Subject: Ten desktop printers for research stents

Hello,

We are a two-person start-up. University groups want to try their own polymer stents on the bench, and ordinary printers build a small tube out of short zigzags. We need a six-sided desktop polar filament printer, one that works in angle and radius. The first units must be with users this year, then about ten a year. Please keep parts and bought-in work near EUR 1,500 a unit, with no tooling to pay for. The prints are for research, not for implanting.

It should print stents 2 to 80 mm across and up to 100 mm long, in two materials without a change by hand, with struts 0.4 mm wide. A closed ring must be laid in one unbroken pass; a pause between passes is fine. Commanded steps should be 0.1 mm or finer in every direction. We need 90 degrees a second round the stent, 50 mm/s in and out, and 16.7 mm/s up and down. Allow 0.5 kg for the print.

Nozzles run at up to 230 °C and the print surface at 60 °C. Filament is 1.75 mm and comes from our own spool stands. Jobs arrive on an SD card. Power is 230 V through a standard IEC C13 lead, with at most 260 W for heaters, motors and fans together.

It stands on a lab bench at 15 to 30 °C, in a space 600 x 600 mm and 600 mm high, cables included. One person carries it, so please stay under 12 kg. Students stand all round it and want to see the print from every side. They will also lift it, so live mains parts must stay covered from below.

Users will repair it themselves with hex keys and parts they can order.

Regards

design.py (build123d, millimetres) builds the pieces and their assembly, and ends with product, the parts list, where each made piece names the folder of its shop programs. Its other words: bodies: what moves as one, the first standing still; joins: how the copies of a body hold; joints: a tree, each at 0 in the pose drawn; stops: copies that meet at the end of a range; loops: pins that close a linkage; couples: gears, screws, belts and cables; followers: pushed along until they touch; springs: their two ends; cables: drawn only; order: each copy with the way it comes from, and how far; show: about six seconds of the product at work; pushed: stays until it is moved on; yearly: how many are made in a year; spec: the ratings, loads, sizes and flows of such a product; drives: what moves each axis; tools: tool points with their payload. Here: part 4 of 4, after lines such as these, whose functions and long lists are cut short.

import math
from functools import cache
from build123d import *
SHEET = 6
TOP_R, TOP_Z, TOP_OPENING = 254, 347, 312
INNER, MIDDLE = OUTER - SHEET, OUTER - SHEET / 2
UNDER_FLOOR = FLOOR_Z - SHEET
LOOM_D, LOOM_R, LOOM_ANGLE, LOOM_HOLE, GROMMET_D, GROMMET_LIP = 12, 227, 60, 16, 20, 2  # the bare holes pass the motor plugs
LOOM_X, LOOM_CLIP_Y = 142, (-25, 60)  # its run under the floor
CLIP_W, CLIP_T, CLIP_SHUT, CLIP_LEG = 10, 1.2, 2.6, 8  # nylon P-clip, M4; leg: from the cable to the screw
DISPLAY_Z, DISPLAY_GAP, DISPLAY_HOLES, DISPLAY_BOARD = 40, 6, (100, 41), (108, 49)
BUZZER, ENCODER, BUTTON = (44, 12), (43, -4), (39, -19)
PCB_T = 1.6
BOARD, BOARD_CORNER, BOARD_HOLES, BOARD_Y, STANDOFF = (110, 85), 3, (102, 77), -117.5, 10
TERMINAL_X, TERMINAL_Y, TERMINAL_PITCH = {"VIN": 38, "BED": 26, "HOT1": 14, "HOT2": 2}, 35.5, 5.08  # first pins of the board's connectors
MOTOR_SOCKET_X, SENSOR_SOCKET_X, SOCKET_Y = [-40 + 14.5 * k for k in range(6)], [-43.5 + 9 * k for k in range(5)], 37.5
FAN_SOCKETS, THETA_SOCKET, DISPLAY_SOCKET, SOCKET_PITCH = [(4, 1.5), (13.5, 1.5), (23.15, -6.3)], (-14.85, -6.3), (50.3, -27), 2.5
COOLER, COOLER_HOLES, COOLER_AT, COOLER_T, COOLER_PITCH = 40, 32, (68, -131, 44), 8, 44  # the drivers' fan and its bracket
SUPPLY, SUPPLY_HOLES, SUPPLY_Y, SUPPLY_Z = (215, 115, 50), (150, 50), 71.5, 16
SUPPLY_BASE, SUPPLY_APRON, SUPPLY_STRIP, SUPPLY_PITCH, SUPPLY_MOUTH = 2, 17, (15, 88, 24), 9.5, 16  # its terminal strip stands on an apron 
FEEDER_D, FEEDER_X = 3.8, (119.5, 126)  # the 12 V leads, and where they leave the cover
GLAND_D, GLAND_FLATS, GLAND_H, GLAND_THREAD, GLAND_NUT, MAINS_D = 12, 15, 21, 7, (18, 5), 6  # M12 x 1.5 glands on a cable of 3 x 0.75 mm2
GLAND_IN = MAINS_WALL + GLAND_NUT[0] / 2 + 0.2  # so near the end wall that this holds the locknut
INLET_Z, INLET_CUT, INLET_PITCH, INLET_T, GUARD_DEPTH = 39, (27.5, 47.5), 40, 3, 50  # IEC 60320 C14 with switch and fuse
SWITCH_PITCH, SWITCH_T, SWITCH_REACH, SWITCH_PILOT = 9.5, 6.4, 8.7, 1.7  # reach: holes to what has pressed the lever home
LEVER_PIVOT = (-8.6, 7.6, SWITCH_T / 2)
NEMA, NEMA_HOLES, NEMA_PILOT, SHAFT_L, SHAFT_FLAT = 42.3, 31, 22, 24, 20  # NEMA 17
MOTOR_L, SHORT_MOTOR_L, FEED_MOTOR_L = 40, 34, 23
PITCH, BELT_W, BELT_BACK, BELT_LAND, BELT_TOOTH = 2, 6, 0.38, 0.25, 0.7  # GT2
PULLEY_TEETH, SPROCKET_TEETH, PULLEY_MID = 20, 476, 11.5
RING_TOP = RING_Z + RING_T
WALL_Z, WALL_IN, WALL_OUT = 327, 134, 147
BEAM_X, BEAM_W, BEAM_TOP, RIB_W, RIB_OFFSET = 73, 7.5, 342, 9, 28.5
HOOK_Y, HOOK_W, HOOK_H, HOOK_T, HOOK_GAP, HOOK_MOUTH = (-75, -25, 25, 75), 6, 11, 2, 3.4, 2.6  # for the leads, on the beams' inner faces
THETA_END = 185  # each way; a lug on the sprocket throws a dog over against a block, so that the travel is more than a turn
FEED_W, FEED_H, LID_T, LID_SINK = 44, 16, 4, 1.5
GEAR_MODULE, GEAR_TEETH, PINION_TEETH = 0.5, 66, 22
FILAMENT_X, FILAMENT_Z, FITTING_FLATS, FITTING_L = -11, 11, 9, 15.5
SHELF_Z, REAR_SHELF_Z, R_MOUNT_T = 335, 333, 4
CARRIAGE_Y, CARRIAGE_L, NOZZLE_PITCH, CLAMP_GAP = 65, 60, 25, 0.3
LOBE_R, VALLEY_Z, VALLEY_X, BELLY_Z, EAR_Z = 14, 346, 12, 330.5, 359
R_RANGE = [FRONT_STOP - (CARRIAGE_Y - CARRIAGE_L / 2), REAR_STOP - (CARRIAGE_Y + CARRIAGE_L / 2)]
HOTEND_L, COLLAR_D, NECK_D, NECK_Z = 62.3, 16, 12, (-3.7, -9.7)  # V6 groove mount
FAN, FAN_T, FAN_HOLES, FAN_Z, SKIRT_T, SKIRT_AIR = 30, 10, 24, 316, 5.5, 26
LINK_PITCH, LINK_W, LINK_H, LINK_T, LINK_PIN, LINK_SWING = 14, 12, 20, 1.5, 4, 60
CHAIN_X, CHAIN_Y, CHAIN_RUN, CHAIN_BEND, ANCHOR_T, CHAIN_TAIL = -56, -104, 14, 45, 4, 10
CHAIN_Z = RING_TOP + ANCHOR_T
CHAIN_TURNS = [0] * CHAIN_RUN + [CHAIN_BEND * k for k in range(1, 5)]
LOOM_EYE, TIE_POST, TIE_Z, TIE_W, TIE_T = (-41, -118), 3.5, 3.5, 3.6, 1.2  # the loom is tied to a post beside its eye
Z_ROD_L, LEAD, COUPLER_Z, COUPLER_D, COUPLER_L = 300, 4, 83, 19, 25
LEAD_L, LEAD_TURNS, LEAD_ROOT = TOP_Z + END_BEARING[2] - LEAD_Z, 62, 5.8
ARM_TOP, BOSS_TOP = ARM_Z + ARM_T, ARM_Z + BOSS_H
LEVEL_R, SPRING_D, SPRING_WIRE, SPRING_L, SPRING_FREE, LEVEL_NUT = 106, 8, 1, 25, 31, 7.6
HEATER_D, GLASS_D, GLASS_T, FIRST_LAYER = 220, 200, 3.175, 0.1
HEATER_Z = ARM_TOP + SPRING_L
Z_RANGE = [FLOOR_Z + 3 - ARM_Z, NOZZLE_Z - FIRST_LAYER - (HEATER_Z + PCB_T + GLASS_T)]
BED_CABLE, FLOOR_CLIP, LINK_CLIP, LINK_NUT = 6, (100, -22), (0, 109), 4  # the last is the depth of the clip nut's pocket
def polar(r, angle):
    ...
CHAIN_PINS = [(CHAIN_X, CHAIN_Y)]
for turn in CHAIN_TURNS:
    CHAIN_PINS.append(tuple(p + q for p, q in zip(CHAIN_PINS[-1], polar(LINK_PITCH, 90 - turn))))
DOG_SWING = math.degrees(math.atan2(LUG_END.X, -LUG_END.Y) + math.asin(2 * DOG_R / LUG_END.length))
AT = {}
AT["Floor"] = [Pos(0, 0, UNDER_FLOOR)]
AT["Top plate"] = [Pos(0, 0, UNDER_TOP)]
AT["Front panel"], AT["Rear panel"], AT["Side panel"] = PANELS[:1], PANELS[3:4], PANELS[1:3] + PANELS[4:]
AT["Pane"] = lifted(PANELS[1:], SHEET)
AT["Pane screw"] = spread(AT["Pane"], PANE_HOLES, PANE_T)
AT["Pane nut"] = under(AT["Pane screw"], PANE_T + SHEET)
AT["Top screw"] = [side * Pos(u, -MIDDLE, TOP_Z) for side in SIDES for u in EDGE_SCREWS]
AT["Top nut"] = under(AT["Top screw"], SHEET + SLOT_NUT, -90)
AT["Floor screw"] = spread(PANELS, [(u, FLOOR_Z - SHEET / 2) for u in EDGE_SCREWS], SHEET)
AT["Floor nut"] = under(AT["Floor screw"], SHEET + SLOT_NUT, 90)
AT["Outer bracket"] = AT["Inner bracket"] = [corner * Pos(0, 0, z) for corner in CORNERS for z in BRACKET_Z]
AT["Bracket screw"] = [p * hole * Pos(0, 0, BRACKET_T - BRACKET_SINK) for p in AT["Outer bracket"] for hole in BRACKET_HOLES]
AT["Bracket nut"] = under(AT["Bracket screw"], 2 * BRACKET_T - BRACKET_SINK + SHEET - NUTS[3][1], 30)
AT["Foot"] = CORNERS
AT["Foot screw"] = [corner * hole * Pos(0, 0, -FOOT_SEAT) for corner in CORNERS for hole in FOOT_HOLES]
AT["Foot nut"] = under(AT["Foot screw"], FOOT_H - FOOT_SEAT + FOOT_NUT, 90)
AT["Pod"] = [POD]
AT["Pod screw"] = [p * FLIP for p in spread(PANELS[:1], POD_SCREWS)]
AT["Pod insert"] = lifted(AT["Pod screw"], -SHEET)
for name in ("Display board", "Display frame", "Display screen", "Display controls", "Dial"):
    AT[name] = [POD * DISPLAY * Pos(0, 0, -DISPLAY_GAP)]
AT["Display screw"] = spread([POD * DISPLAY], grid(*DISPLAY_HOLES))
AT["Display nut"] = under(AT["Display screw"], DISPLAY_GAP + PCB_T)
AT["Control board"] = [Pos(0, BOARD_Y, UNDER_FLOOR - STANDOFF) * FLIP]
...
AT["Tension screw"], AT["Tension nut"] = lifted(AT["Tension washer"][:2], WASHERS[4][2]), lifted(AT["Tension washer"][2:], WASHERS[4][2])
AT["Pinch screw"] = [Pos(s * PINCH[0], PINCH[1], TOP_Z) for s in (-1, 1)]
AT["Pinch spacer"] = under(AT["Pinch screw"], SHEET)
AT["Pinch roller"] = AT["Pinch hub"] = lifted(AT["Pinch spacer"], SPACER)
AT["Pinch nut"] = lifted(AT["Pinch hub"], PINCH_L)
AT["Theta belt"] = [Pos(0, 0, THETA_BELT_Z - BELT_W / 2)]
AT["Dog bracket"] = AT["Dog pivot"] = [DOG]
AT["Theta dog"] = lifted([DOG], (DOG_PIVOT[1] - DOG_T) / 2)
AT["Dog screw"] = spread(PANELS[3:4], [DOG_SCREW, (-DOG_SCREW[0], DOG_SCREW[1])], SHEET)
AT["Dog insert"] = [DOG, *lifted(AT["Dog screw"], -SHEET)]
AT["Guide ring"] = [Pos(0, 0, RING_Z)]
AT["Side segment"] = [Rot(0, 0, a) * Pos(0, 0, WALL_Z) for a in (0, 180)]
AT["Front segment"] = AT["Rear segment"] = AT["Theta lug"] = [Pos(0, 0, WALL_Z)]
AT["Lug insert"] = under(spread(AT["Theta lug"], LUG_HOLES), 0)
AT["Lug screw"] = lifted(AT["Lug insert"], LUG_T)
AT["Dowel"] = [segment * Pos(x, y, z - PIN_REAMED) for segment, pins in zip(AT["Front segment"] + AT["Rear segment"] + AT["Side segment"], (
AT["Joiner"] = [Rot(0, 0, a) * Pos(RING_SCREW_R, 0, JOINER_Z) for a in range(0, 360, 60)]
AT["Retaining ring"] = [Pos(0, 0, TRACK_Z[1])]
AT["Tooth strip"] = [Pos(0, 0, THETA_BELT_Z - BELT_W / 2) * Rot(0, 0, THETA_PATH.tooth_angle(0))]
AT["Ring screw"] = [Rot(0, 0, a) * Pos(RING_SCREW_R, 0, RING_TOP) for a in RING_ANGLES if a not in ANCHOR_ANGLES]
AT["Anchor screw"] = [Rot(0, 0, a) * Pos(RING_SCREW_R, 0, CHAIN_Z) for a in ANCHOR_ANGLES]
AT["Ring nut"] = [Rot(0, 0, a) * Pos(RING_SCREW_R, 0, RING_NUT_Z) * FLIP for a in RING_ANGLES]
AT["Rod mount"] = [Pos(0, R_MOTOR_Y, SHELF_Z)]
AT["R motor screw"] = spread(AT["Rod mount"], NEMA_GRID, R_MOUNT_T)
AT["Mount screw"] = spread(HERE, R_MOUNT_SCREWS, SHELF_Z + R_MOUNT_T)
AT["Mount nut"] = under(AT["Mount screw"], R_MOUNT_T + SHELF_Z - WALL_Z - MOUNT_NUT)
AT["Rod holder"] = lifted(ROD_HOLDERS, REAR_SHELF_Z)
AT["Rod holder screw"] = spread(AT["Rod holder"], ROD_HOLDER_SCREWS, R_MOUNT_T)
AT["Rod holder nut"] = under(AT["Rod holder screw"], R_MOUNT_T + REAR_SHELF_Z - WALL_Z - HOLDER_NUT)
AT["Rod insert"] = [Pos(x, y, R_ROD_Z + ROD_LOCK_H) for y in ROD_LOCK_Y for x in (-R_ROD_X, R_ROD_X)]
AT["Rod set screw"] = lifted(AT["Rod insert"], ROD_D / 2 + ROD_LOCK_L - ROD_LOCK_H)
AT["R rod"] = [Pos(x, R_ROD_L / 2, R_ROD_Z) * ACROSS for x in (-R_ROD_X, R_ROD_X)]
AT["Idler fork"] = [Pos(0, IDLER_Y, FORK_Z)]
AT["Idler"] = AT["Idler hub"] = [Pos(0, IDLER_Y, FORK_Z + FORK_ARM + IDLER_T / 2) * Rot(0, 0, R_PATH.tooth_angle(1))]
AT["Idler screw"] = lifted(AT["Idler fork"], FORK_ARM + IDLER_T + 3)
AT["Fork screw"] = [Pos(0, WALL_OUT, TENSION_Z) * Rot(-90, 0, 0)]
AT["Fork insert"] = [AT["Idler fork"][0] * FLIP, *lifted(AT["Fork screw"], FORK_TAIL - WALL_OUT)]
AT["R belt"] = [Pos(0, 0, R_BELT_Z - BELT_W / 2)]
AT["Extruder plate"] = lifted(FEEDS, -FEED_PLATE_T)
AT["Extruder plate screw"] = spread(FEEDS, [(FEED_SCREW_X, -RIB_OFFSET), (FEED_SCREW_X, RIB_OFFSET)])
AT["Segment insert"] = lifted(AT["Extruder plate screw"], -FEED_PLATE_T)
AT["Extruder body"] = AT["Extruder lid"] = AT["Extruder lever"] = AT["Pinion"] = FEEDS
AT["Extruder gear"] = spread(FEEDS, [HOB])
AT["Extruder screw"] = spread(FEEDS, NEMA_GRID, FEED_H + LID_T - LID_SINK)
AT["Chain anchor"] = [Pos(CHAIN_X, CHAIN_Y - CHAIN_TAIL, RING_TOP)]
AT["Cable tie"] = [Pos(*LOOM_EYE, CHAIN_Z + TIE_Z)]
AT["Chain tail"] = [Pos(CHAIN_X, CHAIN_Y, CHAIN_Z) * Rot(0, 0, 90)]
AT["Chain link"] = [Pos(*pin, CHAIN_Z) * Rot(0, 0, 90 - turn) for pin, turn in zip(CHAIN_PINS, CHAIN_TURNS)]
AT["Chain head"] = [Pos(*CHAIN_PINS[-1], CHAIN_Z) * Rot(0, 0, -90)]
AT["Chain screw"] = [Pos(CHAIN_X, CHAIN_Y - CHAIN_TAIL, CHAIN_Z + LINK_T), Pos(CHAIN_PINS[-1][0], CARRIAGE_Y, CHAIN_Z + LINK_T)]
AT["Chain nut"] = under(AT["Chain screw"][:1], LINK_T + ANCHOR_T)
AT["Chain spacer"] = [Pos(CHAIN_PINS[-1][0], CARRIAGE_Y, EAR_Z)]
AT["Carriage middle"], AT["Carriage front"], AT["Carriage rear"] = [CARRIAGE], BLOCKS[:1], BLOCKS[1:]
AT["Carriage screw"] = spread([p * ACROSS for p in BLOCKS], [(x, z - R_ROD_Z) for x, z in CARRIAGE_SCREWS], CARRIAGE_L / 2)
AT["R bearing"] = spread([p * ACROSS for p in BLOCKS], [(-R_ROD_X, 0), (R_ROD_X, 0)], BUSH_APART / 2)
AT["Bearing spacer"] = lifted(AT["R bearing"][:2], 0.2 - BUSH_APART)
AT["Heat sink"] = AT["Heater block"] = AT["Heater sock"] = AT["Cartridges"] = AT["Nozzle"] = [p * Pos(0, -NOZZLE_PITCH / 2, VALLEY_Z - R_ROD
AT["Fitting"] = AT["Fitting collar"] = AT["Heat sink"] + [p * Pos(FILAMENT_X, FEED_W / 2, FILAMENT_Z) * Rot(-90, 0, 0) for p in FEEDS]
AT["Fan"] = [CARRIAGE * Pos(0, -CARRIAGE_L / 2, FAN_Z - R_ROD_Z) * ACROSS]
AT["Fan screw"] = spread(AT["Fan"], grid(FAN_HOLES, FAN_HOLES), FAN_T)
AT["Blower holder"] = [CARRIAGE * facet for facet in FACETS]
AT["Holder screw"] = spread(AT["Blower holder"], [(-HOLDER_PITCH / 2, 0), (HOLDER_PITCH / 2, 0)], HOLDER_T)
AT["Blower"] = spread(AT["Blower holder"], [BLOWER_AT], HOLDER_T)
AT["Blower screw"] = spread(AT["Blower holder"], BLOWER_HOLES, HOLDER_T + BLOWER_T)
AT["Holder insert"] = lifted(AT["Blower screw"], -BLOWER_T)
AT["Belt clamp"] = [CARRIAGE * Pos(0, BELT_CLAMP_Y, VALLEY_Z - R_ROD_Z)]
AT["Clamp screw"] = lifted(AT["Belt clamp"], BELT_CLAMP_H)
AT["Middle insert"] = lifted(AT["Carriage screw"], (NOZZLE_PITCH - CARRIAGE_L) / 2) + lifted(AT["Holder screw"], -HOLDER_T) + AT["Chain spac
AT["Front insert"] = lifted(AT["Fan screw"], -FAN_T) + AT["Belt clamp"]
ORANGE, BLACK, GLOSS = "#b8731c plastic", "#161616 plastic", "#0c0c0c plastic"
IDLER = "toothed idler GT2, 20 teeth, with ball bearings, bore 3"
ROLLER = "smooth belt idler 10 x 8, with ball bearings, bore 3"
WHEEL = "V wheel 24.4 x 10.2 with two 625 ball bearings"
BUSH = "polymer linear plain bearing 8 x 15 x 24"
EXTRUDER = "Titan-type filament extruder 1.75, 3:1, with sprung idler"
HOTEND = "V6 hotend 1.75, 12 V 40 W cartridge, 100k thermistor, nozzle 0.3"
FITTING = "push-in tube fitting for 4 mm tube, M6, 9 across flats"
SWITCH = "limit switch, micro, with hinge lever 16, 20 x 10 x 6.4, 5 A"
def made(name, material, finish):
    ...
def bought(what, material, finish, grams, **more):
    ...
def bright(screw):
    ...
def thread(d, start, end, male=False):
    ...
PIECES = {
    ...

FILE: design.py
    "End bearing outer": {"bought": "BEARING 625"},
    "Screw cap screw": bright("ISO7380 M4x20"),
    "Screw cap nut": {"bought": "ISO4032 M4"},

    "Z rod": bought("hardened and ground linear shaft 8 h6 x 300", "hardened shaft steel", "ground steel", 118),
    "Rod cup": made("Rod cup", "PETG", BLACK),
    "Cup screw": bright("ISO4762 M3x10"),
    "Cup insert": {"bought": "INSERT M3x4"},
    "Rod cap": made("Rod cap", "PLA", ORANGE),
    "Rod cap screw": bright("ISO4762 M3x16"),
    "Rod cap nut": {"bought": "ISO4032 M3"},
    "Front arm": made("Front arm", "PETG", BLACK),
    "Right arm": made("Right arm", "PETG", BLACK),
    "Left arm": made("Left arm", "PETG", BLACK),
    "Bed link": made("Bed link", "PETG", ORANGE),
    "Lap screw": bright("ISO4762 M3x12"),
    "Lap nut": {"bought": "ISO4032 M3"},
    "Z bearing": bought(BUSH, "iglidur J", "#d8d4c0 plastic", 4.5),
    "Keeper washer": {"bought": "ISO7089 M2.5", "finish": "blackened steel"},
    "Keeper screw": {"bought": "TAPPING 2.2x9.5", "finish": "blackened steel"},
    "Bed spring": made("Bed spring", "spring steel", "zinc steel"),
    "Level screw": bright("ISO4762 M3x35"),
    "Level nut": {"bought": "ISO4032 M3"},
    "Heater": bought("round PCB heated bed 220, 12 V 120 W, with 100k thermistor and thermal fuse", "FR4", "#6e1f1f paint", 125),
    "Glass": bought("borosilicate glass disc 200 x 3.175, ground edge", "glass", "clear", 222),
    "Grommet": bought("split rubber sleeve grommet, hole 16, bore 12, sheet 6", "rubber", "black rubber", 1.6, flexible=True),
    "Loom clip": bought("nylon P-clip 12 mm, 10 wide, M4, black", "PA6", "black plastic", 0.95, flexible=True),
    "Cable clip": bought("nylon P-clip 6 mm, 10 wide, M4, black", "PA6", "black plastic", 0.65, flexible=True),
    "Clip washer": {"bought": "ISO7089 M4"},
    "Floor clip screw": {"bought": "ISO7380 M4x14", "finish": "blackened steel"},
    "Floor clip nut": {"bought": "ISO4032 M4"},
    "Bed clip screw": bright("ISO7380 M4x16"),
    "Bed clip nut": {"bought": "ISO4032 M4"},
    "Z stop": made("Z stop", "PETG", BLACK),
    "Stop insert": {"bought": "INSERT M3x4"},
    "Switch": bought(SWITCH, "PBT", "black plastic", 1.6),
    "Switch lever": bought(SWITCH, "stainless steel 301", "stainless steel", 0.15),
    "Switch screw": {"bought": "TAPPING 2.2x13"},
    "Wheel plate": made("Wheel plate", "PLA", ORANGE),
    "Plate screw": bright("ISO7380 M3x12"),
    "Plate nut": {"bought": "ISO4032 M3"},
    "V wheel": bought(WHEEL, "acetal (POM)", "#4a4d52 plastic", 10),
    "V wheel hub": bought(WHEEL, "bearing steel 100Cr6", "blackened steel", 3),
    "Wheel bolt": {"bought": "ISO7380 M5x30", "finish": "blackened steel"},
    "Wheel washer": {"bought": "ISO7089 M5"},
    "Wheel nut": {"bought": "ISO7040 M5"},
    "Motor plate": made("Motor plate", "PETG", ORANGE),
    "Theta motor screw": bright("ISO10642 M3x8"),
    "Tension washer": {"bought": "ISO7089 M4"},
    "Tension screw": bright("ISO4762 M4x20"),
    "Tension nut": {"bought": "ISO10511 M4"},
    "Pinch screw": bright("ISO7380 M3x25"),
    "Pinch spacer": bought("aluminium round spacer M3 x 3, plain, outside 6", "aluminium 6061", "aluminium", 0.16),
    "Pinch roller": bought(ROLLER, "bearing steel 100Cr6", "steel", 3),
    "Pinch hub": bought(ROLLER, "bearing steel 100Cr6", "steel", 0.9),
    "Pinch nut": {"bought": "ISO10511 M3"},
    "Theta belt": bought("timing belt round-tooth 2 mm, 6 wide, endless, 1000 long, 500 teeth", "rubber", "black rubber", 7.3, flexible=True),
    "Dog bracket": made("Dog bracket", "PETG", BLACK),
    "Theta dog": made("Theta dog", "PETG", BLACK),
    "Dog pivot": bought("shoulder screw 4 x 6, M3, 12.9", "alloy steel 12.9", "blackened steel", 1.7, threads=[thread(3, (0, 0, -1.5), (0, 0, -7), True)]),
    "Dog screw": bright("ISO4762 M3x10"),
    "Dog insert": {"bought": "INSERT M3x4"},
    "Guide ring": made("Guide ring", "aluminium 6061-T6", "aluminium"),
    "Side segment": made("Side segment", "PETG", BLACK),
    "Front segment": made("Front segment", "PETG", BLACK),
    "Rear segment": made("Rear segment", "PETG", BLACK),
    "Joiner": made("Joiner", "PLA", ORANGE),
    "Retaining ring": made("Retaining ring", "acrylic", GLOSS),
    "Tooth strip": made("Tooth strip", "aluminium 6061-T6", "aluminium"),
    "Dowel": {"bought": "ISO2338 3x6"},
    "Theta lug": made("Theta lug", "PETG", BLACK),
    "Lug screw": bright("ISO4762 M3x8"),
    "Lug insert": {"bought": "INSERT M3x4"},
    "Ring screw": bright("ISO4762 M4x30"),
    "Anchor screw": bright("ISO4762 M4x35"),
    "Ring nut": {"bought": "ISO10511 M4"},
    "Rod mount": made("Rod mount", "PETG", BLACK),
    "R motor screw": bright("ISO4762 M3x8"),
    "Mount screw": bright("ISO4762 M3x12"),
    "Mount nut": {"bought": "ISO10511 M3"},
    "Rod holder": made("Rod holder", "PETG", BLACK),
    "Rod holder screw": bright("ISO4762 M3x12"),
    "Rod holder nut": {"bought": "ISO10511 M3"},
    "Rod insert": {"bought": "INSERT M3x4"},
    "Rod set screw": {"bought": "ISO4026 M3x6"},
    "R rod": bought("hardened and ground linear shaft 8 h6 x 250", "hardened shaft steel", "ground steel", 98),
    "Idler fork": made("Idler fork", "PETG", ORANGE),
    "Idler": bought(IDLER, "aluminium 6061", "aluminium", 4),
    "Idler hub": bought(IDLER, "bearing steel 100Cr6", "steel", 0.8),
    "Idler screw": bright("ISO4762 M3x16"),
    "Fork screw": bright("ISO7380 M3x16"),
    "Fork insert": {"bought": "INSERT M3x4"},
    "R belt": bought("timing belt round-tooth 2 mm, 6 wide, endless, 512 long, 256 teeth", "rubber", "black rubber", 3.7, flexible=True),
    "Extruder plate": made("Extruder plate", "PETG", BLACK),
    "Extruder plate screw": bright("ISO4762 M3x8"),
    "Segment insert": {"bought": "INSERT M3x4"},
    "Extruder body": bought(EXTRUDER, "PA6-GF30", "black plastic", 26, threads=[thread(6, (FILAMENT_X, FEED_W / 2, FILAMENT_Z), (FILAMENT_X, FEED_W / 2 - 5.5, FILAMENT_Z))]),
    "Extruder lid": bought(EXTRUDER, "PC", "clear", 8),
    "Extruder lever": bought(EXTRUDER, "PA6-GF30", "#39413f plastic", 8),
    "Extruder gear": bought(EXTRUDER, "acetal (POM)", "#39413f plastic", 9),
    "Pinion": bought("extruder pinion, module 0.5, 22 teeth, D bore 5", "steel C45", "steel", 3.5),
    "Extruder screw": bright("ISO4762 M3x25"),
    "Chain anchor": made("Chain anchor", "PETG", BLACK),
    "Cable tie": bought("cable tie 3.6 x 140, nylon, 180 N", "PA66", "black plastic", 0.4, flexible=True),
    "Chain tail": bought("cable chain 12 x 20, fixed end", "PA6-GF30", "black plastic", 1.5),
    "Chain link": bought("cable chain 12 x 20, link of 14 pitch", "PA6-GF30", "black plastic", 1.3),
    "Chain head": bought("cable chain 12 x 20, moving end", "PA6-GF30", "black plastic", 1.7),
    "Chain screw": bright("ISO7380 M3x10"),
    "Chain nut": {"bought": "ISO10511 M3"},
    "Chain spacer": bought("aluminium round spacer M3 x 4, plain, outside 6", "aluminium 6061", "aluminium", 0.22),
    "Carriage middle": made("Carriage middle", "PETG", ORANGE),
    "Carriage front": made("Carriage front", "PETG", BLACK),
    "Carriage rear": made("Carriage rear", "PETG", BLACK),
    "Carriage screw": bright("ISO4762 M3x25"),
    "R bearing": bought(BUSH, "iglidur J", "#d8d4c0 plastic", 4.5),
    "Bearing spacer": made("Bearing spacer", "PETG", BLACK),
    "Heat sink": bought(HOTEND, "aluminium 6061", "aluminium", 16, threads=[thread(6, (0, 0, 0), (0, 0, -6))]),
    "Heater block": bought(HOTEND, "aluminium 6061", "aluminium", 10),
    "Heater sock": bought(HOTEND, "silicone", "black rubber", 2),
    "Cartridges": bought(HOTEND, "stainless steel 304", "stainless steel", 4),
    "Nozzle": bought(HOTEND, "brass", "brass", 1.3),
    "Fitting": bought(FITTING, "brass", "#c9c21e paint", 5, threads=[thread(6, (0, 0, 0), (0, 0, -5), True)]),
    "Fitting collar": bought(FITTING, "acetal (POM)", "#1c24a8 plastic", 0.35),
    "Fan": bought("axial fan 30 x 30 x 10, 12 V 0.8 W", "PBT", "#26282c plastic", 9),
    "Fan screw": bright("ISO7380 M3x14"),
    "Blower holder": made("Blower holder", "PETG", BLACK),
    "Holder screw": bright("ISO10642 M3x8"),
    "Blower": bought("radial blower 50 x 15, 12 V 1.8 W", "PBT", "#26282c plastic", 26),
    "Blower screw": bright("ISO7380 M3x20"),
    "Holder insert": {"bought": "INSERT M3x4"},
    "Belt clamp": made("Belt clamp", "PETG", BLACK),
    "Clamp screw": bright("ISO7380 M3x14"),
    "Middle insert": {"bought": "INSERT M3x4"},
    "Front insert": {"bought": "INSERT M3x4"},
}


def each(*names):
    return [f"{name}-{k + 1}" for name in names for k in range(len(AT[name]))]


def no(k, *names):
    """The k-th copy of each piece."""
    return [f"{name}-{k}" for name in names]


def some(name, numbers):
    return [f"{name}-{k}" for k in numbers]


def where(copy):
    name, _, k = copy.rpartition("-")
    return AT[name][int(k) - 1]


def spot(copy, x=0, y=0, z=0):
    return [round(v, 3) for v in (where(copy) * Pos(x, y, z)).position]


def way(copy, x=0, y=0, z=1):
    """A direction of the piece, as the copy stands."""
    return [round(v, 6) + 0.0 for v in (where(copy) * Pos(x, y, z)).position - where(copy).position]


Z, DOWNWARD = [0, 0, 1], [0, 0, -1]
MOTOR_CASE = ("Motor caps", "Motor stator", "Motor socket")
FEED_CASE = ("Feed motor caps", "Feed motor stator", "Feed motor socket")
HOTEND_PARTS = ("Heat sink", "Heater block", "Heater sock", "Cartridges", "Nozzle")
FITTING_PARTS = ("Fitting", "Fitting collar")
SWITCH_PARTS = ("Switch", "Switch lever")
DISPLAY_PARTS = ("Display board", "Display frame", "Display screen", "Display controls")
RESTING_LINKS = 9
MOVING_LINKS = range(RESTING_LINKS + 1, len(CHAIN_TURNS) + 1)

BODIES = {
    "frame": each("Floor"),
    "theta carriage": each("Guide ring", "Side segment", "Front segment", "Rear segment", "Joiner", "Retaining ring", "Tooth strip", "Ring screw", "Anchor screw", "Ring nut", "Rod mount", "R motor screw",
                           "Mount screw", "Mount nut", "Rod holder", "Rod holder screw", "Rod holder nut", "Rod insert", "Rod set screw", "R rod", "Idler fork", "Idler hub", "Idler screw", "Fork screw",
                           "Fork insert", "R belt", "Extruder plate", "Extruder plate screw", "Segment insert", *FEED_CASE, "Extruder body", "Extruder lid", "Extruder lever", "Extruder screw",
                           "Chain anchor", "Cable tie", "Chain tail", "Chain nut", "Dowel", "Theta lug", "Lug screw", "Lug insert")
    + no(3, *MOTOR_CASE, *FITTING_PARTS) + no(4, *FITTING_PARTS) + ["Switch-2"] + some("Switch screw", (3, 4)) + ["Chain screw-1"] + some("Chain link", range(1, RESTING_LINKS + 1)),
    "R carriage": each("Carriage middle", "Carriage front", "Carriage rear", "Carriage screw", "R bearing", "Bearing spacer", *HOTEND_PARTS, "Fan", "Fan screw", "Blower holder", "Holder screw", "Blower", "Blower screw",
                       "Holder insert", "Belt clamp", "Clamp screw", "Middle insert", "Front insert", "Chain head", "Chain spacer") + no(1, *FITTING_PARTS) + no(2, *FITTING_PARTS) + ["Chain screw-2"],
    "bed": each("Front arm", "Right arm", "Left arm", "Bed link", "Lap screw", "Lap nut", "Z bearing", "Keeper washer", "Keeper screw", "Lead nut", "Lead nut screw", "Flange nut", "Bed clip nut", "Bed spring", "Level screw", "Level nut",
                "Heater", "Glass", "Bed clip screw") + ["Cable clip-2", "Clip washer-4"],
    "theta rotor": no(1, "Theta motor shaft", "Pulley", "Pulley screws"),
    "R rotor": ["Motor shaft-3", *no(2, "Pulley", "Pulley screws")],
    "R idler": ["Idler-1"],
    "dial": ["Dial-1"],
    "Z switch": ["Switch lever-1"],
    "R switch": ["Switch lever-2"],
    "theta switch": ["Switch lever-3"],
    "dog": ["Theta dog-1"],
    **{f"Z rotor {k}": no(k, "Motor shaft", "Coupler", "Coupler screws", "Lead screw", "End bearing inner") for k in (1, 2)},
    **{f"hob {k}": no(k, "Extruder gear") for k in (1, 2)},
    **{f"feed rotor {k}": no(k, "Feed motor shaft", "Pinion") for k in (1, 2)},
    **{f"pinch roller {k}": no(k, "Pinch roller") for k in (1, 2)},
    **{f"wheel {k}": no(k, "V wheel") for k in range(1, 9)},
    **{f"link {k}": no(k, "Chain link") for k in MOVING_LINKS},
}


def hinge(name, on, copy, moves=None, **more):
    return {"name": name, "type": "hinge", "on": on, "moves": moves or name, "at": spot(copy), "axis": Z, **more}


JOINTS = [
    hinge("theta", "frame", "Guide ring-1", "theta carriage", range=[-THETA_END, THETA_END]),  # what the loom allows; the dog stops it at both ends, and homes it at the minus end
    hinge("dog", "frame", "Theta dog-1", range=[-DOG_SWING, DOG_SWING]),
    {"name": "R", "type": "slide", "on": "theta carriage", "moves": "R carriage", "at": spot("Carriage middle-1"), "axis": [0, 1, 0], "range": R_RANGE},
    {"name": "Z", "type": "slide", "on": "frame", "moves": "bed", "at": [0, 0, ARM_TOP], "axis": Z, "range": Z_RANGE},
    hinge("theta rotor", "frame", "Theta motor shaft-1"),
    hinge("R rotor", "theta carriage", "Motor shaft-3"),
    hinge("R idler", "theta carriage", "Idler-1"),
    {"name": "dial", "type": "hinge", "on": "frame", "moves": "dial", "at": spot("Dial-1", *ENCODER, DISPLAY_GAP), "axis": way("Dial-1")},
    *[{"name": name, "type": "hinge", "on": on, "moves": name, "at": spot(case, *LEVER_PIVOT), "axis": way(case, 0, 0, -1), "range": [0, 10.5]}
      for name, on, case in (("Z switch", "frame", "Switch-1"), ("R switch", "theta carriage", "Switch-2"), ("theta switch", "frame", "Switch-3"))],
    *[hinge(f"Z rotor {k}", "frame", f"Motor shaft-{k}") for k in (1, 2)],
    *[hinge(f"feed {k}", "theta carriage", f"Extruder gear-{k}", f"hob {k}") for k in (1, 2)],
    *[hinge(f"feed rotor {k}", "theta carriage", f"Feed motor shaft-{k}") for k in (1, 2)],
    *[hinge(f"pinch roller {k}", "frame", f"Pinch roller-{k}") for k in (1, 2)],
    *[hinge(f"wheel {k}", "frame", f"V wheel-{k}") for k in range(1, 9)],
    *[hinge(f"link {k}", f"link {k - 1}" if k - 1 in MOVING_LINKS else "theta carriage", f"Chain link-{k}", limp=True,
            range=[bent - LINK_SWING, bent]) for k in MOVING_LINKS for bent in [CHAIN_TURNS[k - 1] - CHAIN_TURNS[k - 2]]],
]

COUPLES = [
    {"follows": "theta rotor", "drive": "theta", "ratio": SPROCKET_TEETH / PULLEY_TEETH, "between": ["Pulley-1", "Tooth strip-1"], "belt": "Theta belt-1"},
    *[{"follows": f"pinch roller {k}", "drive": "theta rotor", "between": [f"Pinch roller-{k}", "Pulley-1"], "belt": "Theta belt-1", "crossed": True} for k in (1, 2)],
    *[{"follows": f"wheel {k}", "drive": "theta", "between": [f"V wheel-{k}", "Guide ring-1"], "friction": True} for k in range(1, 9)],
    {"follows": "R rotor", "drive": "R", "ratio": 360 / (PULLEY_TEETH * PITCH), "between": ["Pulley-2", "Belt clamp-1"], "belt": "R belt-1"},
    {"follows": "R idler", "drive": "R rotor", "ratio": 1, "between": ["Idler-1", "Pulley-2"], "belt": "R belt-1"},
    *[{"follows": f"Z rotor {k}", "drive": "Z", "ratio": -360 / LEAD, "between": no(k, "Lead screw", "Lead nut"), "unit": True} for k in (1, 2)],
    *[{"follows": f"feed rotor {k}", "drive": f"feed {k}", "ratio": -GEAR_TEETH / PINION_TEETH, "between": no(k, "Pinion", "Extruder gear")} for k in (1, 2)],
]

JOINS = [
    *[[insert, host, "press"] for name, hosts in (("Pod insert", ["Pod-1"]), ("Guard insert", ["Inlet guard-1"]), ("Cradle insert", each("Supply cradle")), ("Cup insert", each("Rod cup")),
                                                  ("Fork insert", ["Idler fork-1"]), ("Segment insert", each("Side segment")), ("Holder insert", each("Blower holder")),
                                                  ("Rod insert", ["Rod mount-1", "Rod mount-1", *each("Rod holder")]), ("Middle insert", ["Carriage middle-1"]), ("Front insert", ["Carriage front-1"]),
                                                  ("Cooler insert", ["Cooler bracket-1"]), ("Cover insert", ["Supply cradle-1"]), ("Stop insert", ["Z stop-1"]), ("Dog insert", ["Dog bracket-1"]), ("Lug insert", ["Front segment-1"]))
      for k, insert in enumerate(each(name)) for host in [hosts[k * len(hosts) // len(AT[name])]]],
    # light presses that size the polymer bearings; keeper washers, spacers, shoulders and the top plate keep each bearing in its place
    *[[bush, arm, "press"] for bush, arm in zip(each("Z bearing"), 2 * ["Right arm-1", "Left arm-1", "Front arm-1", "Front arm-1"])],
    *[[bush, "Carriage middle-1", "press"] for bush in each("R bearing")],
    *[[*no(k, "End bearing outer", "Screw cap"), "press"] for k in (1, 2)],
    *[[*no(k, "Pinion", "Feed motor shaft"), "press"] for k in (1, 2)],  # a push fit on the flat, locked by the pinion's own set screw
    *[[*no(k, "End bearing inner", "Lead screw"), "press"] for k in (1, 2)],  # a push fit that only steadies the screw's end
    *[[pin, segment, "press"] for pin, segment in zip(each("Dowel"), 4 * ["Front segment-1"] + 4 * ["Rear segment-1"] + 2 * ["Side segment-1"] + 2 * ["Side segment-2"])],  # light; what they locate shuts them in
    *[[driver, "Control board-1", "solder"] for driver in each("Stepper driver")],
    *[[sink, driver, "glue"] for sink, driver in zip(each("Driver sink"), each("Stepper driver"))],  # the heat-transfer tape that each sink comes with
    # the strip and the retaining ring go on dry, and are glued once the guide ring's dowels have set the segments
    *[[ring, segment, "glue"] for ring in ("Tooth strip-1", "Retaining ring-1") for segment in each("Side segment", "Front segment", "Rear segment")],
    ["Glass-1", "Heater-1", "glue"],  # heat-transfer tape, which peels off for a new glass
    # so that a hex key alone takes a pane off
    *[[nut, panel, "glue"] for k, panel in enumerate(["Side panel-1", "Side panel-2", "Rear panel-1", "Side panel-3", "Side panel-4"]) for nut in some("Pane nut", range(4 * k + 1, 4 * k + 5))],
    ["Cable tie-1", "Chain anchor-1", "tie"],
    *[[a, b, "snap"] for a, b in zip(["Chain tail-1", *each("Chain link")], each("Chain link")[:RESTING_LINKS])],
]


def put(copies, direction, travel):
    return [{"put": copies, "from": direction, "travel": travel}]


def drive_in(copies, travel=20, direction=(0, 0, 1)):
    """Steps for copies that each come along one of their own axes, gathered by direction."""
    ways = {}
    for copy in copies:
        ways.setdefault(tuple(way(copy, *direction)), []).append(copy)
    return [{"put": group, "from": list(w), "travel": travel} for w, group in ways.items()]


def aside(name, steps, direction, travel):
    return [{"group": name, "steps": steps}, {"put": [f"@{name}"], "from": direction, "travel": travel}]


def with_inserts(host, inserts, direction, travel):
    return aside(f"{host} with inserts", [{"put": [host]}, *drive_in(inserts, 8)], direction, travel)


def through_window(copy, at):
    """Up under the top plate, by way of the window nearest to a place."""
    normal = 60 * (math.degrees(math.atan2(at[1], at[0])) // 60) + 30
    x, y = polar(INNER - 20, normal)
    return [{"put": [copy], "path": [[0, 0, -60], [round(x - at[0]), round(y - at[1]), 0], [*map(round, polar(90, normal)), 0]]}]


def pair(name, k, n=2):
    return some(name, range(n * (k - 1) + 1, n * k + 1))


def steps(*lists):
    return [step for part in lists for step in part]


SIDEWAYS, INWARD = (1, 0, 0), (0, 0, -1)
BED_ORDER = steps(
    [{"put": each("Front arm", "Right arm", "Left arm")}], put(each("Bed link"), Z, 60), drive_in(each("Lap nut", "Level nut", "Bed clip nut")), drive_in(each("Lap screw")),
    put(each("Z bearing")[:4], Z, 60), put(each("Z bearing")[4:], Z, 30), drive_in(each("Keeper washer")), drive_in(each("Keeper screw")), drive_in(each("Flange nut"), 10, SIDEWAYS), put(each("Lead nut"), Z, 20), drive_in(each("Lead nut screw")),
    drive_in(["Cable clip-2"]), drive_in(["Clip washer-4"]), drive_in(["Bed clip screw-1"]), put(each("Bed spring"), Z, 30), put(["Heater-1"], Z, 30), drive_in(each("Level screw"), 40), put(["Glass-1"], Z, 30))
POD_ORDER = steps(
    [{"put": ["Pod-1"]}], drive_in(each("Pod insert"), 8), drive_in(each(*DISPLAY_PARTS, "Dial"), 60, INWARD), drive_in(each("Display screw")), drive_in(each("Display nut"), 10))
CARRIAGE_ORDER = steps(
    [{"put": ["Carriage middle-1"]}], drive_in(each("Middle insert"), 8), drive_in(pair("R bearing", 1), 15), put(each("Bearing spacer"), [0, 1, 0], 25), drive_in(pair("R bearing", 2), 15),
    put(no(1, *HOTEND_PARTS), [0, -1, 0], 40), put(no(2, *HOTEND_PARTS), [0, 1, 0], 40),
    with_inserts("Carriage front-1", each("Front insert"), [0, -1, 0], 40), put(["Carriage rear-1"], [0, 1, 0], 40), drive_in(each("Carriage screw"), 30),
    put(no(1, *FITTING_PARTS), Z, 20), put(no(2, *FITTING_PARTS), Z, 20), drive_in(["Fan-1"]), drive_in(each("Fan screw")),
    *[with_inserts(f"Blower holder-{k}", pair("Holder insert", k), way(f"Blower holder-{k}"), 30) for k in (1, 2)],
    drive_in(each("Holder screw")), drive_in(each("Blower"), 30), drive_in(each("Blower screw"), 25))


def feed_order(k):
    return steps(
        [{"put": [f"Side segment-{k}"]}], drive_in(pair("Segment insert", k) + pair("Dowel", k + 4), 8),
        put([f"Extruder plate-{k}"], Z, 30), drive_in(pair("Extruder plate screw", k), 30), put(no(k, *FEED_CASE, "Feed motor shaft"), DOWNWARD, 40), put([f"Pinion-{k}"], Z, 30),
        put(no(k, "Extruder body", "Extruder lid", "Extruder lever", "Extruder gear"), Z, 30), drive_in(pair("Extruder screw", k, 4), 30), drive_in(no(k + 2, *FITTING_PARTS)))


THETA_ORDER = steps(
    [{"put": ["Front segment-1"]}], drive_in(each("Lug insert") + pair("Dowel", 1, 4), 8), drive_in(each("Mount nut")),
    [{"group": "R drive", "steps": steps([{"put": ["Rod mount-1"]}], drive_in(pair("Rod insert", 1), 8), put(no(3, *MOTOR_CASE, "Motor shaft"), DOWNWARD, 40), drive_in(each("R motor screw")), put(no(2, "Pulley", "Pulley screws"), Z, 30))},
     {"put": ["@R drive"], "path": [[0, 0, 4], [0, 90, 0]]}],
    drive_in(each("Mount screw")), put(each("R rod"), [0, 1, 0], 60), aside("print head", CARRIAGE_ORDER, [0, 1, 0], 120),
    aside("rear segment", steps(
        [{"put": ["Rear segment-1"]}], drive_in(pair("Dowel", 2, 4), 8), put(no(2, *SWITCH_PARTS), Z, 30), drive_in(pair("Switch screw", 2)),
        *[with_inserts(f"Rod holder-{k}", [f"Rod insert-{k + 2}"], Z, 30) for k in (1, 2)], drive_in(each("Rod holder nut")), drive_in(each("Rod holder screw")),
        aside("tensioner", steps([{"put": ["Idler fork-1"]}], drive_in(each("Fork insert"), 8), put(each("Idler", "Idler hub"), [0, -1, 0], 25), drive_in(["Idler screw-1"])), Z, 30)),
        [0, 1, 0], 50),
    *[aside(f"side {k}", feed_order(k), way(f"Side segment-{k}", 1, 0, 0), 100) for k in (1, 2)],
    drive_in(each("Rod set screw")),
    [{"put": ["R belt-1"], "in_place": "wound"}],  # endless: looped round the idler as that goes into its fork
    put(["Belt clamp-1"], Z, 30), drive_in(["Clamp screw-1"]),
    put(["Tooth strip-1"], Z, 60), put(["Retaining ring-1"], Z, 50), drive_in(["Fork screw-1"]), put(each("Joiner"), Z, 30), drive_in(each("Ring nut")),
    put(["Guide ring-1"], Z, 40), drive_in(each("Ring screw"), 35), put(["Chain anchor-1"], Z, 20), drive_in(each("Anchor screw"), 40), put(["Chain spacer-1"], Z, 20),
    put(["Chain tail-1"], Z, 30), put(["Chain head-1"], Z, 30), drive_in(["Chain nut-1"]), drive_in(each("Chain screw"), 30),
    [{"put": each("Chain link")[k::2], "in_place": "opened"} for k in (0, 1)],  # each link's cheeks spring over the next one's pins
    [{"put": ["Cable tie-1"], "in_place": "tied"}])
TOP_ORDER = steps(
    [{"put": ["Top plate-1"]}], put(["Grommet-2"], Z, 12),
    aside("theta drive", steps([{"put": ["Motor plate-1"]}], put(each("Theta motor caps", "Theta motor stator", "Theta motor socket", "Theta motor shaft"), Z, 30), drive_in(each("Theta motor screw")),
                               put(no(1, "Pulley", "Pulley screws"), DOWNWARD, 25)), Z, 30),
    drive_in(each("Tension washer"), 10), drive_in(each("Tension screw"), 25), drive_in(each("Tension nut"), 10),
    drive_in(each("Pinch screw"), 30), drive_in(each("Pinch spacer"), 25), *[put(no(k, "Pinch roller", "Pinch hub"), DOWNWARD, 25) for k in (1, 2)], drive_in(each("Pinch nut"), 10),
    put(each("Wheel plate"), Z, 15), drive_in(each("Plate screw")), drive_in(each("Plate nut"), 10),
    aside("theta carriage", THETA_ORDER, Z, 80),
    *[drive_in(no(k, "V wheel", "V wheel hub"), 25, SIDEWAYS) for k in range(1, 9)], drive_in(each("Wheel bolt"), 35), drive_in(each("Wheel washer"), 15), drive_in(each("Wheel nut"), 15),
    [{"put": ["Theta belt-1"], "in_place": "wound"}],  # endless: slipped over the sprocket's flange from below, with the motor slack
    put(["Theta lug-1"], DOWNWARD, 45), drive_in(each("Lug screw")))
DOG_ORDER = steps(
    [{"put": ["Dog bracket-1"]}], drive_in(each("Dog insert"), 8), put(no(3, *SWITCH_PARTS), Z, 20), drive_in(pair("Switch screw", 3)), put(["Theta dog-1"], Z, 20), drive_in(["Dog pivot-1"]))
SUPPLY_ORDER = steps(
    [{"put": ["Power supply-1"]}], with_inserts("Supply cradle-1", pair("Cradle insert", 1) + each("Cover insert"), DOWNWARD, 60), with_inserts("Supply cradle-2", pair("Cradle insert", 2), DOWNWARD, 60), drive_in(each("Supply screw")),
    aside("terminal cover", steps([{"put": ["Terminal cover-1"]}], put(["Gland nut-2"], [-1, 0, 0], 45), drive_in(["Gland-2"], 15)), [1, 0, 0], 30), drive_in(each("Cover screw"), 40))
GUARD_ORDER = steps([{"put": ["Inlet guard-1"]}], drive_in(each("Guard insert"), 8), put(["Gland nut-1"], [0, 1, 0], 55), drive_in(["Gland-1"], 15))
ORDER = steps(
    [{"put": ["Floor-1"]}],
    *[put(no(k, *MOTOR_CASE, "Motor shaft"), DOWNWARD, 28) for k in (1, 2)], drive_in(each("Z motor screw")),
    *[with_inserts(f"Rod cup-{k}", pair("Cup insert", k), DOWNWARD, 20) for k in range(1, 5)], drive_in(each("Cup screw")),
    put(["Grommet-1"], Z, 12), drive_in(each("Floor clip screw")), drive_in([*each("Loom clip"), "Cable clip-1"]), drive_in(each("Clip washer")[:3]), drive_in(each("Floor clip nut")),
    put(each("Standoff"), DOWNWARD, 20), drive_in(each("Standoff screw")),
    aside("board", steps([{"put": ["Control board-1"]}], drive_in(each("Stepper driver")), drive_in(each("Driver sink"))), DOWNWARD, 20), drive_in(each("Board screw")),
    aside("cooler", steps([{"put": ["Cooler bracket-1"]}], drive_in(each("Cooler insert"), 8), drive_in(["Cooler-1"]), drive_in(each("Cooler screw"))), DOWNWARD, 20), drive_in(each("Hanger screw")),
    aside("supply", SUPPLY_ORDER, DOWNWARD, 10), drive_in(each("Cradle screw")),
    *[put(no(k, "Coupler", "Coupler screws"), Z, 20) for k in (1, 2)],
    aside("bed", BED_ORDER, Z, 60),
    aside("front", steps([{"put": ["Front panel-1"]}], aside("pod", POD_ORDER, [0, -1, 0], 30), drive_in(each("Pod screw"))), way("Front panel-1"), 30),
    aside("rear", steps([{"put": ["Rear panel-1"]}], drive_in(each("Mains inlet", "Mains rocker"), 45), aside("guard", GUARD_ORDER, [0, -1, 0], 55), drive_in(each("Inlet screw")),
                        aside("theta stop", DOG_ORDER, [0, -1, 0], 20), drive_in(each("Dog screw"))), way("Rear panel-1"), 30),
    drive_in(each("Side panel"), 30), drive_in(each("Floor nut"), 10, SIDEWAYS), drive_in(each("Floor screw")), drive_in(each("Pane nut"), 10),
    drive_in(each("Inner bracket"), 15, (-1, 0, 0)), drive_in(each("Bracket nut"), 6), drive_in(each("Outer bracket"), 20, SIDEWAYS), drive_in(each("Bracket screw")),
    drive_in(each("Foot nut"), 10, SIDEWAYS), put(each("Foot"), DOWNWARD, 15), drive_in(each("Foot screw")),
    aside("top", TOP_ORDER, Z, 80), drive_in(each("Top nut"), 10, SIDEWAYS), drive_in(each("Top screw")),
    # the top has only its tabs to find; rods and screws go in through it one by one, and the caps last
    put(each("Z rod"), Z, Z_ROD_L + 10), put(each("Lead screw"), Z, LEAD_L + 10),
    *[aside(f"screw cap {k}", steps([{"put": [f"Screw cap-{k}"]}], put(no(k, "End bearing inner", "End bearing outer"), DOWNWARD, 15)), Z, 15) for k in (1, 2)],
    drive_in(each("Screw cap screw"), 25), *[through_window(nut, spot(nut)) for nut in each("Screw cap nut")],
    [{"group": "Z stop", "steps": steps([{"put": ["Z stop-1"]}], drive_in(each("Stop insert"), 8), drive_in(no(1, *SWITCH_PARTS), 20, INWARD), drive_in(pair("Switch screw", 1)))}],
    through_window("@Z stop", spot("Z stop-1", y=-1)),
    put(each("Rod cap"), Z, 20), drive_in(each("Rod cap screw")), *[through_window(nut, spot(nut)) for nut in each("Rod cap nut")],
    drive_in(each("Pane"), 30), drive_in(each("Pane screw")))


def run(body, d, *corners):
    """Points along straight legs between corners, with bends of a little over three diameters' radius."""
    corners = [Vector(*c) for c in corners]
    legs = [(b - a).normalized() for a, b in zip(corners, corners[1:])]
    points = [(corners[0], legs[0])]
    for corner, before, after in zip(corners[1:], legs, legs[1:]):
        back = 3.2 * d * math.tan(math.radians(before.get_angle(after)) / 2)
        points += [(corner - before * back, before), (corner + after * back, after)]
    points.append((corners[-1], legs[-1]))
    return [[body, [round(v, 2) for v in p], [round(v, 3) for v in t]] for k, (p, t) in enumerate(points) if k == 0 or (p - points[k - 1][0]).length > 1]


def cable(d, finish, through):
    return {"d": d, "finish": finish, "through": through}


def lead(body, d, *corners, finish="black rubber"):
    return cable(d, finish, run(body, d, *corners))


def plug(x, y, pins):
    """The top of a plug on the board, which hangs parts down."""
    return x + (pins - 1) * SOCKET_PITCH / 2, BOARD_Y + y, PLUG_Z


def terminal(name, pin):
    return TERMINAL_X[name] + (pin - 1) * TERMINAL_PITCH, BOARD_Y + TERMINAL_Y + 3, PLUG_Z + 4

def supply_terminal(k, x=SUPPLY[0] / 2 - 5):
    """L, N, PE, three minus and three plus, from the rear."""
    return x, SUPPLY_Y + SUPPLY_PITCH * (4 - k), SUPPLY_Z + SUPPLY_MOUTH


def socket(copy, length=MOTOR_L, out=0):
    return spot(copy, 0, -NEMA / 2 - 3 - out, 4.5 - length)


def below(point, z):
    return point[0], point[1], z


PLUG_Z, TRAY_Z, SLING_Z = UNDER_FLOOR - STANDOFF - PCB_T - 9, 19, WALL_Z - 6  # levels at which leads run
HEAD_LOOM_D, MOTOR_LEAD, WIRE, CORE, MAINS_CORE = 5, 3, 2, 1.1, 2.3  # a motor lead has four cores, a wire two
RISER = polar(LOOM_R, LOOM_ANGLE)
LOOM_Z = UNDER_FLOOR - CLIP_T - LOOM_D / 2
LOOM_START, LOOM_END, HEAD_END = (100, -100, TRAY_Z), (*LOOM_EYE, RING_TOP), (-18.3, 28.5, 312)
TO_LOOM = (LOOM_START[0] - 30, *LOOM_START[1:]), LOOM_START
FROM_LOOM = LOOM_END, below(LOOM_END, 347)
CHAIN_MID, WIRE_Z = CHAIN_Z + LINK_H / 2, VALLEY_Z - 52
BED_JOINT = (terminal("BED", 1.5)[0], -48, terminal("BED", 1.5)[2])
IN_CLIP = [spot(clip, z=BED_CABLE / 2 + CLIP_T) for clip in each("Cable clip")]
THETA, SLIDE = "theta carriage", "R carriage"
IN_HOOK, HOOK_Z, BEHIND_R = BEAM_X - HOOK_GAP / 2, WALL_Z + HOOK_T + MOTOR_LEAD / 2, WALL_IN - 2.3  # the leads' way along the beams, and on the rear shelf behind the rod holders
SHEATH = [spot("Gland-1", z=-GLAND_THREAD), spot("Gland-2", z=-GLAND_THREAD)]


def round_the_ring(rise, aside, last):
    """From the loom, through the left beam's hooks and along the rear shelf as far as an angle; rise and aside from the lowest lead."""
    x, z = aside - IN_HOOK, HOOK_Z + rise
    return [*FROM_LOOM, (x, -100, z), (x, 100, z), *[(*polar(BEHIND_R + aside, a), REAR_SHELF_Z + MOTOR_LEAD / 2 + rise / 2) for a in range(114, last - 1, -12)]]


# Supply rails
#   230 V, 2.5 A: inlet, 4 A slow fuse, two-pole switch, and a sheathed cable between two glands to the supply's covered terminals; green-yellow to its earth terminal and case
#   12 V, 22 A of the supply's 30: to the board on 2.5 mm2; one 15 A fuse for the bed (10 A), one for hotends (2 x 3.3 A), drivers (4 A) and logic
#   12 V, 0.45 A for the fans' thin leads: behind a resettable fuse of 0.75 A
#   5 V, 1 A: converter on the board, for controller, gate buffer and display; 3.3 V, 0.6 A: regulator on the board, for driver inputs, thermistors and switches
# Loads and inputs; the drivers are DRV8825 with heat sinks in the cooler's air, good for 2.2 A a phase, and their currents are the peaks of the sine
#   theta motor: driver A2, 1.2 A, main loom and a tail on the top plate
#   R motor: driver A3, 1.2 A, 3.3 W, about 50 C; feed motors 1 and 2: drivers A4 and A5, 1 A, 3.5 W, about 60 C, on PETG plates; main loom and tails in the ring's hooks
#   Z motors: both on driver A6, 0.75 A each, a lead each
#   bed heater and its thermistor: switch Q1 and an analogue input, bed cable with a slack loop
#   hotend heaters and thermistors: switches Q2 and Q3, two analogue inputs, main loom and head loom in the chain
#   hotend fan: always on; blowers: switch Q4; main loom and head loom; cooler: always on, a red and a black core of its own
#   theta, R and Z limit switches: three inputs, main loom and tails
#   display, encoder and stop button: flat cable, which also brings the job from the display's SD card; the button resets the controller and shuts off all drivers and heaters
#   The motors run open loop: no brakes, no encoders; each axis homes on its switch. There is no slip ring: the loom's arch takes the one turn that the dog allows.
CABLES = [
    # PTFE feed tubes, 4 x 2
    cable(4, "white plastic", [[THETA, spot("Fitting-4", z=FITTING_L), [0, -1, 0]], [THETA, [-91, -34, 369], [0, 0.2, 1]], [THETA, [-84, -7, 397], [0.3, 0.7, 0.65]],
                               [SLIDE, [-38, 38, 433], [0.9, 0.4, 0]], [SLIDE, [-3, 49, 396], [0.2, 0.1, -1]], [SLIDE, spot("Fitting-1", z=FITTING_L), DOWNWARD]]),
    cable(4, "white plastic", [[THETA, spot("Fitting-3", z=FITTING_L), [0, 1, 0]], [THETA, [91, 34, 370], [0, 0.15, 1]], [THETA, [87, 44, 414], [-0.2, 0.35, 0.9]],
                               [SLIDE, [48, 88, 448], [-0.85, 0.5, 0]], [SLIDE, [8, 89, 406], [-0.3, -0.3, -0.9]], [SLIDE, spot("Fitting-2", z=FITTING_L), DOWNWARD]]),
    # mains and 12 V
    lead("frame", MAINS_D, SHEATH[0], (SHEATH[1][0], *SHEATH[0][1:]), SHEATH[1], finish="grey rubber"),
    *[core for k, (tab, finish) in enumerate((((-4, 10.5), "brown rubber"), ((4, 10.5), "blue rubber"), ((0, -11.5), "#9ab81e rubber"))) for core in (
        lead("frame", MAINS_CORE, spot("Mains inlet-1", *tab, -31), spot("Mains inlet-1", *tab, -SHEET - GUARD_DEPTH + GLAND_IN), SHEATH[0], finish=finish),
        lead("frame", MAINS_CORE, SHEATH[1], supply_terminal(k, SHEATH[1][0]), supply_terminal(k), finish=finish))],
    *[lead("frame", FEEDER_D, supply_terminal(k), supply_terminal(k, x), (x, 0, SUPPLY_Z + SUPPLY_MOUTH), (x, y, end[2]), (end[0], y, end[2]), end, finish=finish)
      for k, x, y, end, finish in ((8, FEEDER_X[0], -55, terminal("VIN", 1), "red rubber"), (5, FEEDER_X[1], -60, terminal("VIN", 2), "black rubber"))],
    # Z motors, cooler, display and bed
    *[lead("frame", MOTOR_LEAD, start, below(start, end[2]), (s * 128, start[1], end[2]), (s * 140, 0, end[2]), end)
      for k, s in ((1, 1), (2, -1)) for start, end in [(plug(MOTOR_SOCKET_X[6 - k], -SOCKET_Y, 4), socket(f"Motor socket-{k}"))]],
    *[lead("frame", CORE, start, below(start, end[2]), (start[0], -100, end[2]), (end[0], -100, end[2]), end, finish=finish) for pin, finish in enumerate(("red rubber", "black rubber"))
      for start, end in [(plug(FAN_SOCKETS[2][0] + pin * SOCKET_PITCH, FAN_SOCKETS[2][1], 1), spot("Cooler-1", COOLER / 2, 1.5 * pin - 11, FAN_T / 2))]],
    *[lead("frame", 1.2, start, below(start, 28), (start[0], -175, 28), (0, -190, 28), (0, -216, 28), spot("Display board-1", z=-PCB_T - 8), finish="grey rubber")
      for start in [plug(DISPLAY_SOCKET[0], DISPLAY_SOCKET[1] + 2 * SOCKET_PITCH, 1)]],
    cable(BED_CABLE, "black rubber", [*run("frame", BED_CABLE, terminal("BED", 1.5), BED_JOINT, (IN_CLIP[0][0], BED_JOINT[1], IN_CLIP[0][2]), IN_CLIP[0]),
                                      ["frame", [72, 4, 74], [-0.7, 0.5, 0.5]], ["frame", [0, 25, 92], [-1, -0.2, 0.1]], ["bed", [0, -45, 146], [1, 0, 0.2]], ["bed", [55, 45, 158], [0, 1, 0.1]],
                                      ["bed", IN_CLIP[1], [-1, 0, 0]], ["bed", [-35, 62, 166], [0, -1, 0]], ["bed", [-15, 25, HEATER_Z], Z]]),
    *[lead("frame", WIRE, start, below(start, 38), (start[0] + 15, BED_JOINT[1], 38), (BED_JOINT[0] + 16, BED_JOINT[1], BED_JOINT[2] + 3)) for start in [plug(SENSOR_SOCKET_X[0], SOCKET_Y, 2)]],
    # tails from the board's plugs into the main loom
    *[lead("frame", d, start, below(start, TRAY_Z), *TO_LOOM) for d, start in (
        *[(MOTOR_LEAD, plug(x, -SOCKET_Y, 4)) for x in MOTOR_SOCKET_X[:4]], *[(WIRE, plug(x, SOCKET_Y, 2)) for x in SENSOR_SOCKET_X[1:]], *[(WIRE, plug(*p, 2)) for p in (*FAN_SOCKETS[:2], THETA_SOCKET)])],
    *[lead("frame", 2.5, start, (start[0], start[1] + 14, start[2]), (start[0], start[1] + 14, TRAY_Z), *TO_LOOM, finish="red rubber") for start in (terminal("HOT1", 1.5), terminal("HOT2", 1.5))],
    # the main loom in spiral wrap: through two clips under the floor, up the rear right corner between grommets, and in a free arch to its tie on the ring
    # the wrap is stiff enough to stand; the point over the machine is the arch's crest, not a fixing, and lies 25 above the feed tubes
    cable(LOOM_D, "black plastic", [*run("frame", LOOM_D, LOOM_START, (LOOM_X, *LOOM_START[1:]), (LOOM_X, LOOM_CLIP_Y[0] - 20, LOOM_Z), (LOOM_X, LOOM_CLIP_Y[1] + 20, LOOM_Z), (LOOM_X, 150, 27), (*RISER, 27), (*RISER, TOP_Z + 8)),
                                    ["frame", [55, 95, 482], [-0.5, -0.85, 0.15]], [THETA, [*LOOM_EYE, RING_TOP + 60], DOWNWARD], [THETA, list(LOOM_END), DOWNWARD]]),
    cable(MOTOR_LEAD, "black rubber", [["frame", [RISER[0] - 3, RISER[1], TOP_Z + 7], [-1, 0, 0.5]], ["frame", [66, 195, 350], [-1, -0.1, 0]], ["frame", [42, 190, 366], [-0.3, -0.1, 1]],
                                       ["frame", socket("Theta motor socket-1", SHORT_MOTOR_L), [-1, 0, 0]]]),
    *[lead("frame", CORE, (RISER[0] - 2 * s, RISER[1] - 4, 305), (RISER[0] - 2 * s, RISER[1] - 4, SLING_Z), below(tab, SLING_Z), tab) for s in (-1, 1) for tab in [spot("Switch-1", 8 * s, -9.3, SWITCH_T / 2)]],
    *[lead("frame", CORE, (RISER[0] - 4, RISER[1] + s, 305), (RISER[0] - 4, RISER[1] + s, tab[2]), spot("Switch-3", 8 * s, -16, SWITCH_T / 2), tab) for s in (-1, 1) for tab in [spot("Switch-3", 8 * s, -9.3, SWITCH_T / 2)]],
    # tails on the ring
    lead(THETA, MOTOR_LEAD, *FROM_LOOM, (-58, -97, 347), (-58, -97, socket("Motor socket-3")[2]), socket("Motor socket-3", out=20), socket("Motor socket-3")),
    lead(THETA, MOTOR_LEAD, *round_the_ring(0, 0, 66), (IN_HOOK, 100, HOOK_Z), (IN_HOOK, HOOK_Y[3] - 10, HOOK_Z), (IN_HOOK, 45, SLING_Z), *[socket("Feed motor socket-1", FEED_MOTOR_L, out) for out in (24, 0)]),
    lead(THETA, MOTOR_LEAD, *round_the_ring(5, 0, 114)[:3], (-IN_HOOK, HOOK_Y[0] + 10, HOOK_Z + 5), (3 - IN_HOOK, -45, SLING_Z), *[socket("Feed motor socket-2", FEED_MOTOR_L, out) for out in (24, 0)]),
    *[lead(THETA, CORE, *round_the_ring(2.4, aside, last), spot("Switch-2", x, -9.3, SWITCH_T / 2)) for aside, last, x in ((-0.8, 102, 8), (0.8, 90, -8))],
    # the head loom, through the chain, and its tails
    cable(HEAD_LOOM_D, "black rubber", [*run(THETA, HEAD_LOOM_D, (*LOOM_EYE, RING_TOP + 62), (CHAIN_X, -142, 396), (CHAIN_X, -142, CHAIN_MID), (*CHAIN_PINS[RESTING_LINKS], CHAIN_MID)),
                                        *[[f"link {k}", spot(link, LINK_PITCH / 2, 0, LINK_H / 2), way(link, 1, 0, 0)] for k in MOVING_LINKS for link in [f"Chain link-{k}"]],
                                        *run(SLIDE, HEAD_LOOM_D, (CHAIN_PINS[-1][0], CARRIAGE_Y, CHAIN_MID), (CHAIN_PINS[-1][0], 50, CHAIN_MID), below(HEAD_END, CHAIN_MID), HEAD_END)]),
    *[lead(SLIDE, WIRE, HEAD_END, below(HEAD_END, WIRE_Z), (end[0], HEAD_END[1], WIRE_Z), end, finish=finish)
      for end, finish in ((spot("Cartridges-1", -7.5, 10, -52), "red silicone"), (spot("Cartridges-1", 5.5, 7.5, -52), "white silicone"))],
    *[lead(SLIDE, WIRE, HEAD_END, below(HEAD_END, WIRE_Z), (-15, 45, WIRE_Z), (-18, 96, WIRE_Z), (end[0], 98, WIRE_Z), end, finish=finish)
      for end, finish in ((spot("Cartridges-2", -7.5, 10, -52), "red silicone"), (spot("Cartridges-2", 5.5, 7.5, -52), "white silicone"))],
    lead(SLIDE, WIRE, below(HEAD_END, FAN_Z + 10), below(HEAD_END, FAN_Z + 5), (-FAN / 2, HEAD_END[1], FAN_Z)),
    *[lead(SLIDE, WIRE, HEAD_END, below(HEAD_END, WIRE_Z + 3), (end[0], HEAD_END[1], WIRE_Z + 3), (end[0], HEAD_END[1], end[2]), end) for end in (spot("Blower-1", -24.5, 0, 3), spot("Blower-2", 24.5, 0, 3))],
]


def slide_to(r):
    """R, with the chain's bend rolled along; the two links in its middle close the loop."""
    def bend(k, rolled):
        return CHAIN_BEND * max(0, min(1, k + rolled - CHAIN_RUN, len(CHAIN_PINS) - k - rolled))
    return {"R": r, **{f"link {k}": bend(k, 0) - bend(k, -r / (2 * LINK_PITCH)) for k in MOVING_LINKS if k not in (CHAIN_RUN + 1, CHAIN_RUN + 2)}}


STENT_R = 24.5
FRONT_NOZZLE = STENT_R - (CARRIAGE_Y - NOZZLE_PITCH / 2)  # R with the front nozzle over the stent's wall
product = {
    "name": "ARTHETA-0 polar stent printer",
    "yearly": 10,  # a prototype, built by hand
    "pieces": PIECES,
    "bodies": BODIES,
    "joins": JOINS,
    "joints": JOINTS,
    "couples": COUPLES,
    "loops": [{"between": [f"link {MOVING_LINKS[-1]}", "R carriage"], "at": spot("Chain head-1"), "axis": Z}],
    "stops": [
        *[{"joint": "theta", "at": end, "between": ["Theta dog-1", "Dog bracket-1"]} for end in (-THETA_END, THETA_END)],  # the lug holds the dog against a block
        *[{"joint": "dog", "at": end, "between": ["Theta dog-1", "Dog bracket-1"]} for end in (-DOG_SWING, DOG_SWING)],
        {"joint": "R", "at": R_RANGE[0], "between": ["Carriage front-1", "Rod mount-1"]},
        {"joint": "R", "at": R_RANGE[1], "between": ["Carriage rear-1", "Rod holder-1"]},
        {"joint": "Z", "at": Z_RANGE[0], "between": ["Front arm-1", "Cup screw-5"]},
        {"joint": "Z", "at": Z_RANGE[1], "between": ["Right arm-1", "Z stop-1"]},
    ],
    "followers": [{"joint": "Z switch", "between": ["Switch lever-1", "Right arm-1"], "toward": -1}, {"joint": "R switch", "between": ["Switch lever-2", "Carriage rear-1"], "toward": -1},
                  {"joint": "dog", "between": ["Theta dog-1", "Theta lug-1"], "pushed": True}, {"joint": "theta switch", "between": ["Switch lever-3", "Theta dog-1"], "toward": -1}],
    "springs": [{"copy": spring, "from": ["bed", spot(spring)], "to": ["bed", spot(spring, z=SPRING_L)]} for spring in each("Bed spring")],
    "drives": [  # peak: the motor's holding torque at its driver's current, through the gearing; rated: half of that
        {"joint": "theta", "by": each("Theta motor stator", "Theta motor shaft"), "rated": 3, "peak": 6.1, "speed": 90},
        {"joint": "R", "by": no(3, "Motor stator", "Motor shaft"), "rated": 26, "peak": 52, "speed": 50},
        {"joint": "Z", "by": no(1, "Motor stator", "Motor shaft"), "rated": 170, "peak": 340, "speed": 16.7},  # the figures are for both motors and screws, of which one is named
        *[{"joint": f"feed {k}", "by": no(k, "Feed motor stator", "Feed motor shaft"), "rated": 0.19, "peak": 0.38, "speed": 400} for k in (1, 2)],
    ],
    "tools": [{"on": "Glass-1", "at": spot("Glass-1", z=GLASS_T), "payload_kg": 0.5}, *[{"on": n, "at": spot(n, z=-HOTEND_L), "payload_kg": 0} for n in each("Nozzle")]],
    "cables": CABLES,
    "order": ORDER,
    "show": [
        {"move": {"Z": Z_RANGE[1], "theta": -180, **slide_to(FRONT_NOZZLE)}, "seconds": 1.5},
        {"move": {"theta": 180, "feed 1": 120}, "seconds": 2, "steady": True},
        {"move": {"Z": Z_RANGE[1] - 2, **slide_to(FRONT_NOZZLE - NOZZLE_PITCH)}, "seconds": 0.5},
        {"move": {"theta": -180, "feed 2": 120}, "seconds": 2, "steady": True},
        {"move": {"Z": Z_RANGE[1] / 2, "theta": -90, **slide_to(FRONT_NOZZLE)}, "seconds": 0.7},
        {"move": {"Z": 0, "theta": 0, **slide_to(0)}, "seconds": 0.8},
    ],
    "spec": {"size": [506, 474, 385], "grams": 10600,
             "volts": 230, "watts": 260, "hot": {"Heater-1": 60, **dict.fromkeys(each("Heater block", "Cartridges", "Nozzle"), 230), "Heat sink-1": 45, "Heat sink-2": 50}},  # one fan blows through both sinks, in the carriage's duct
}
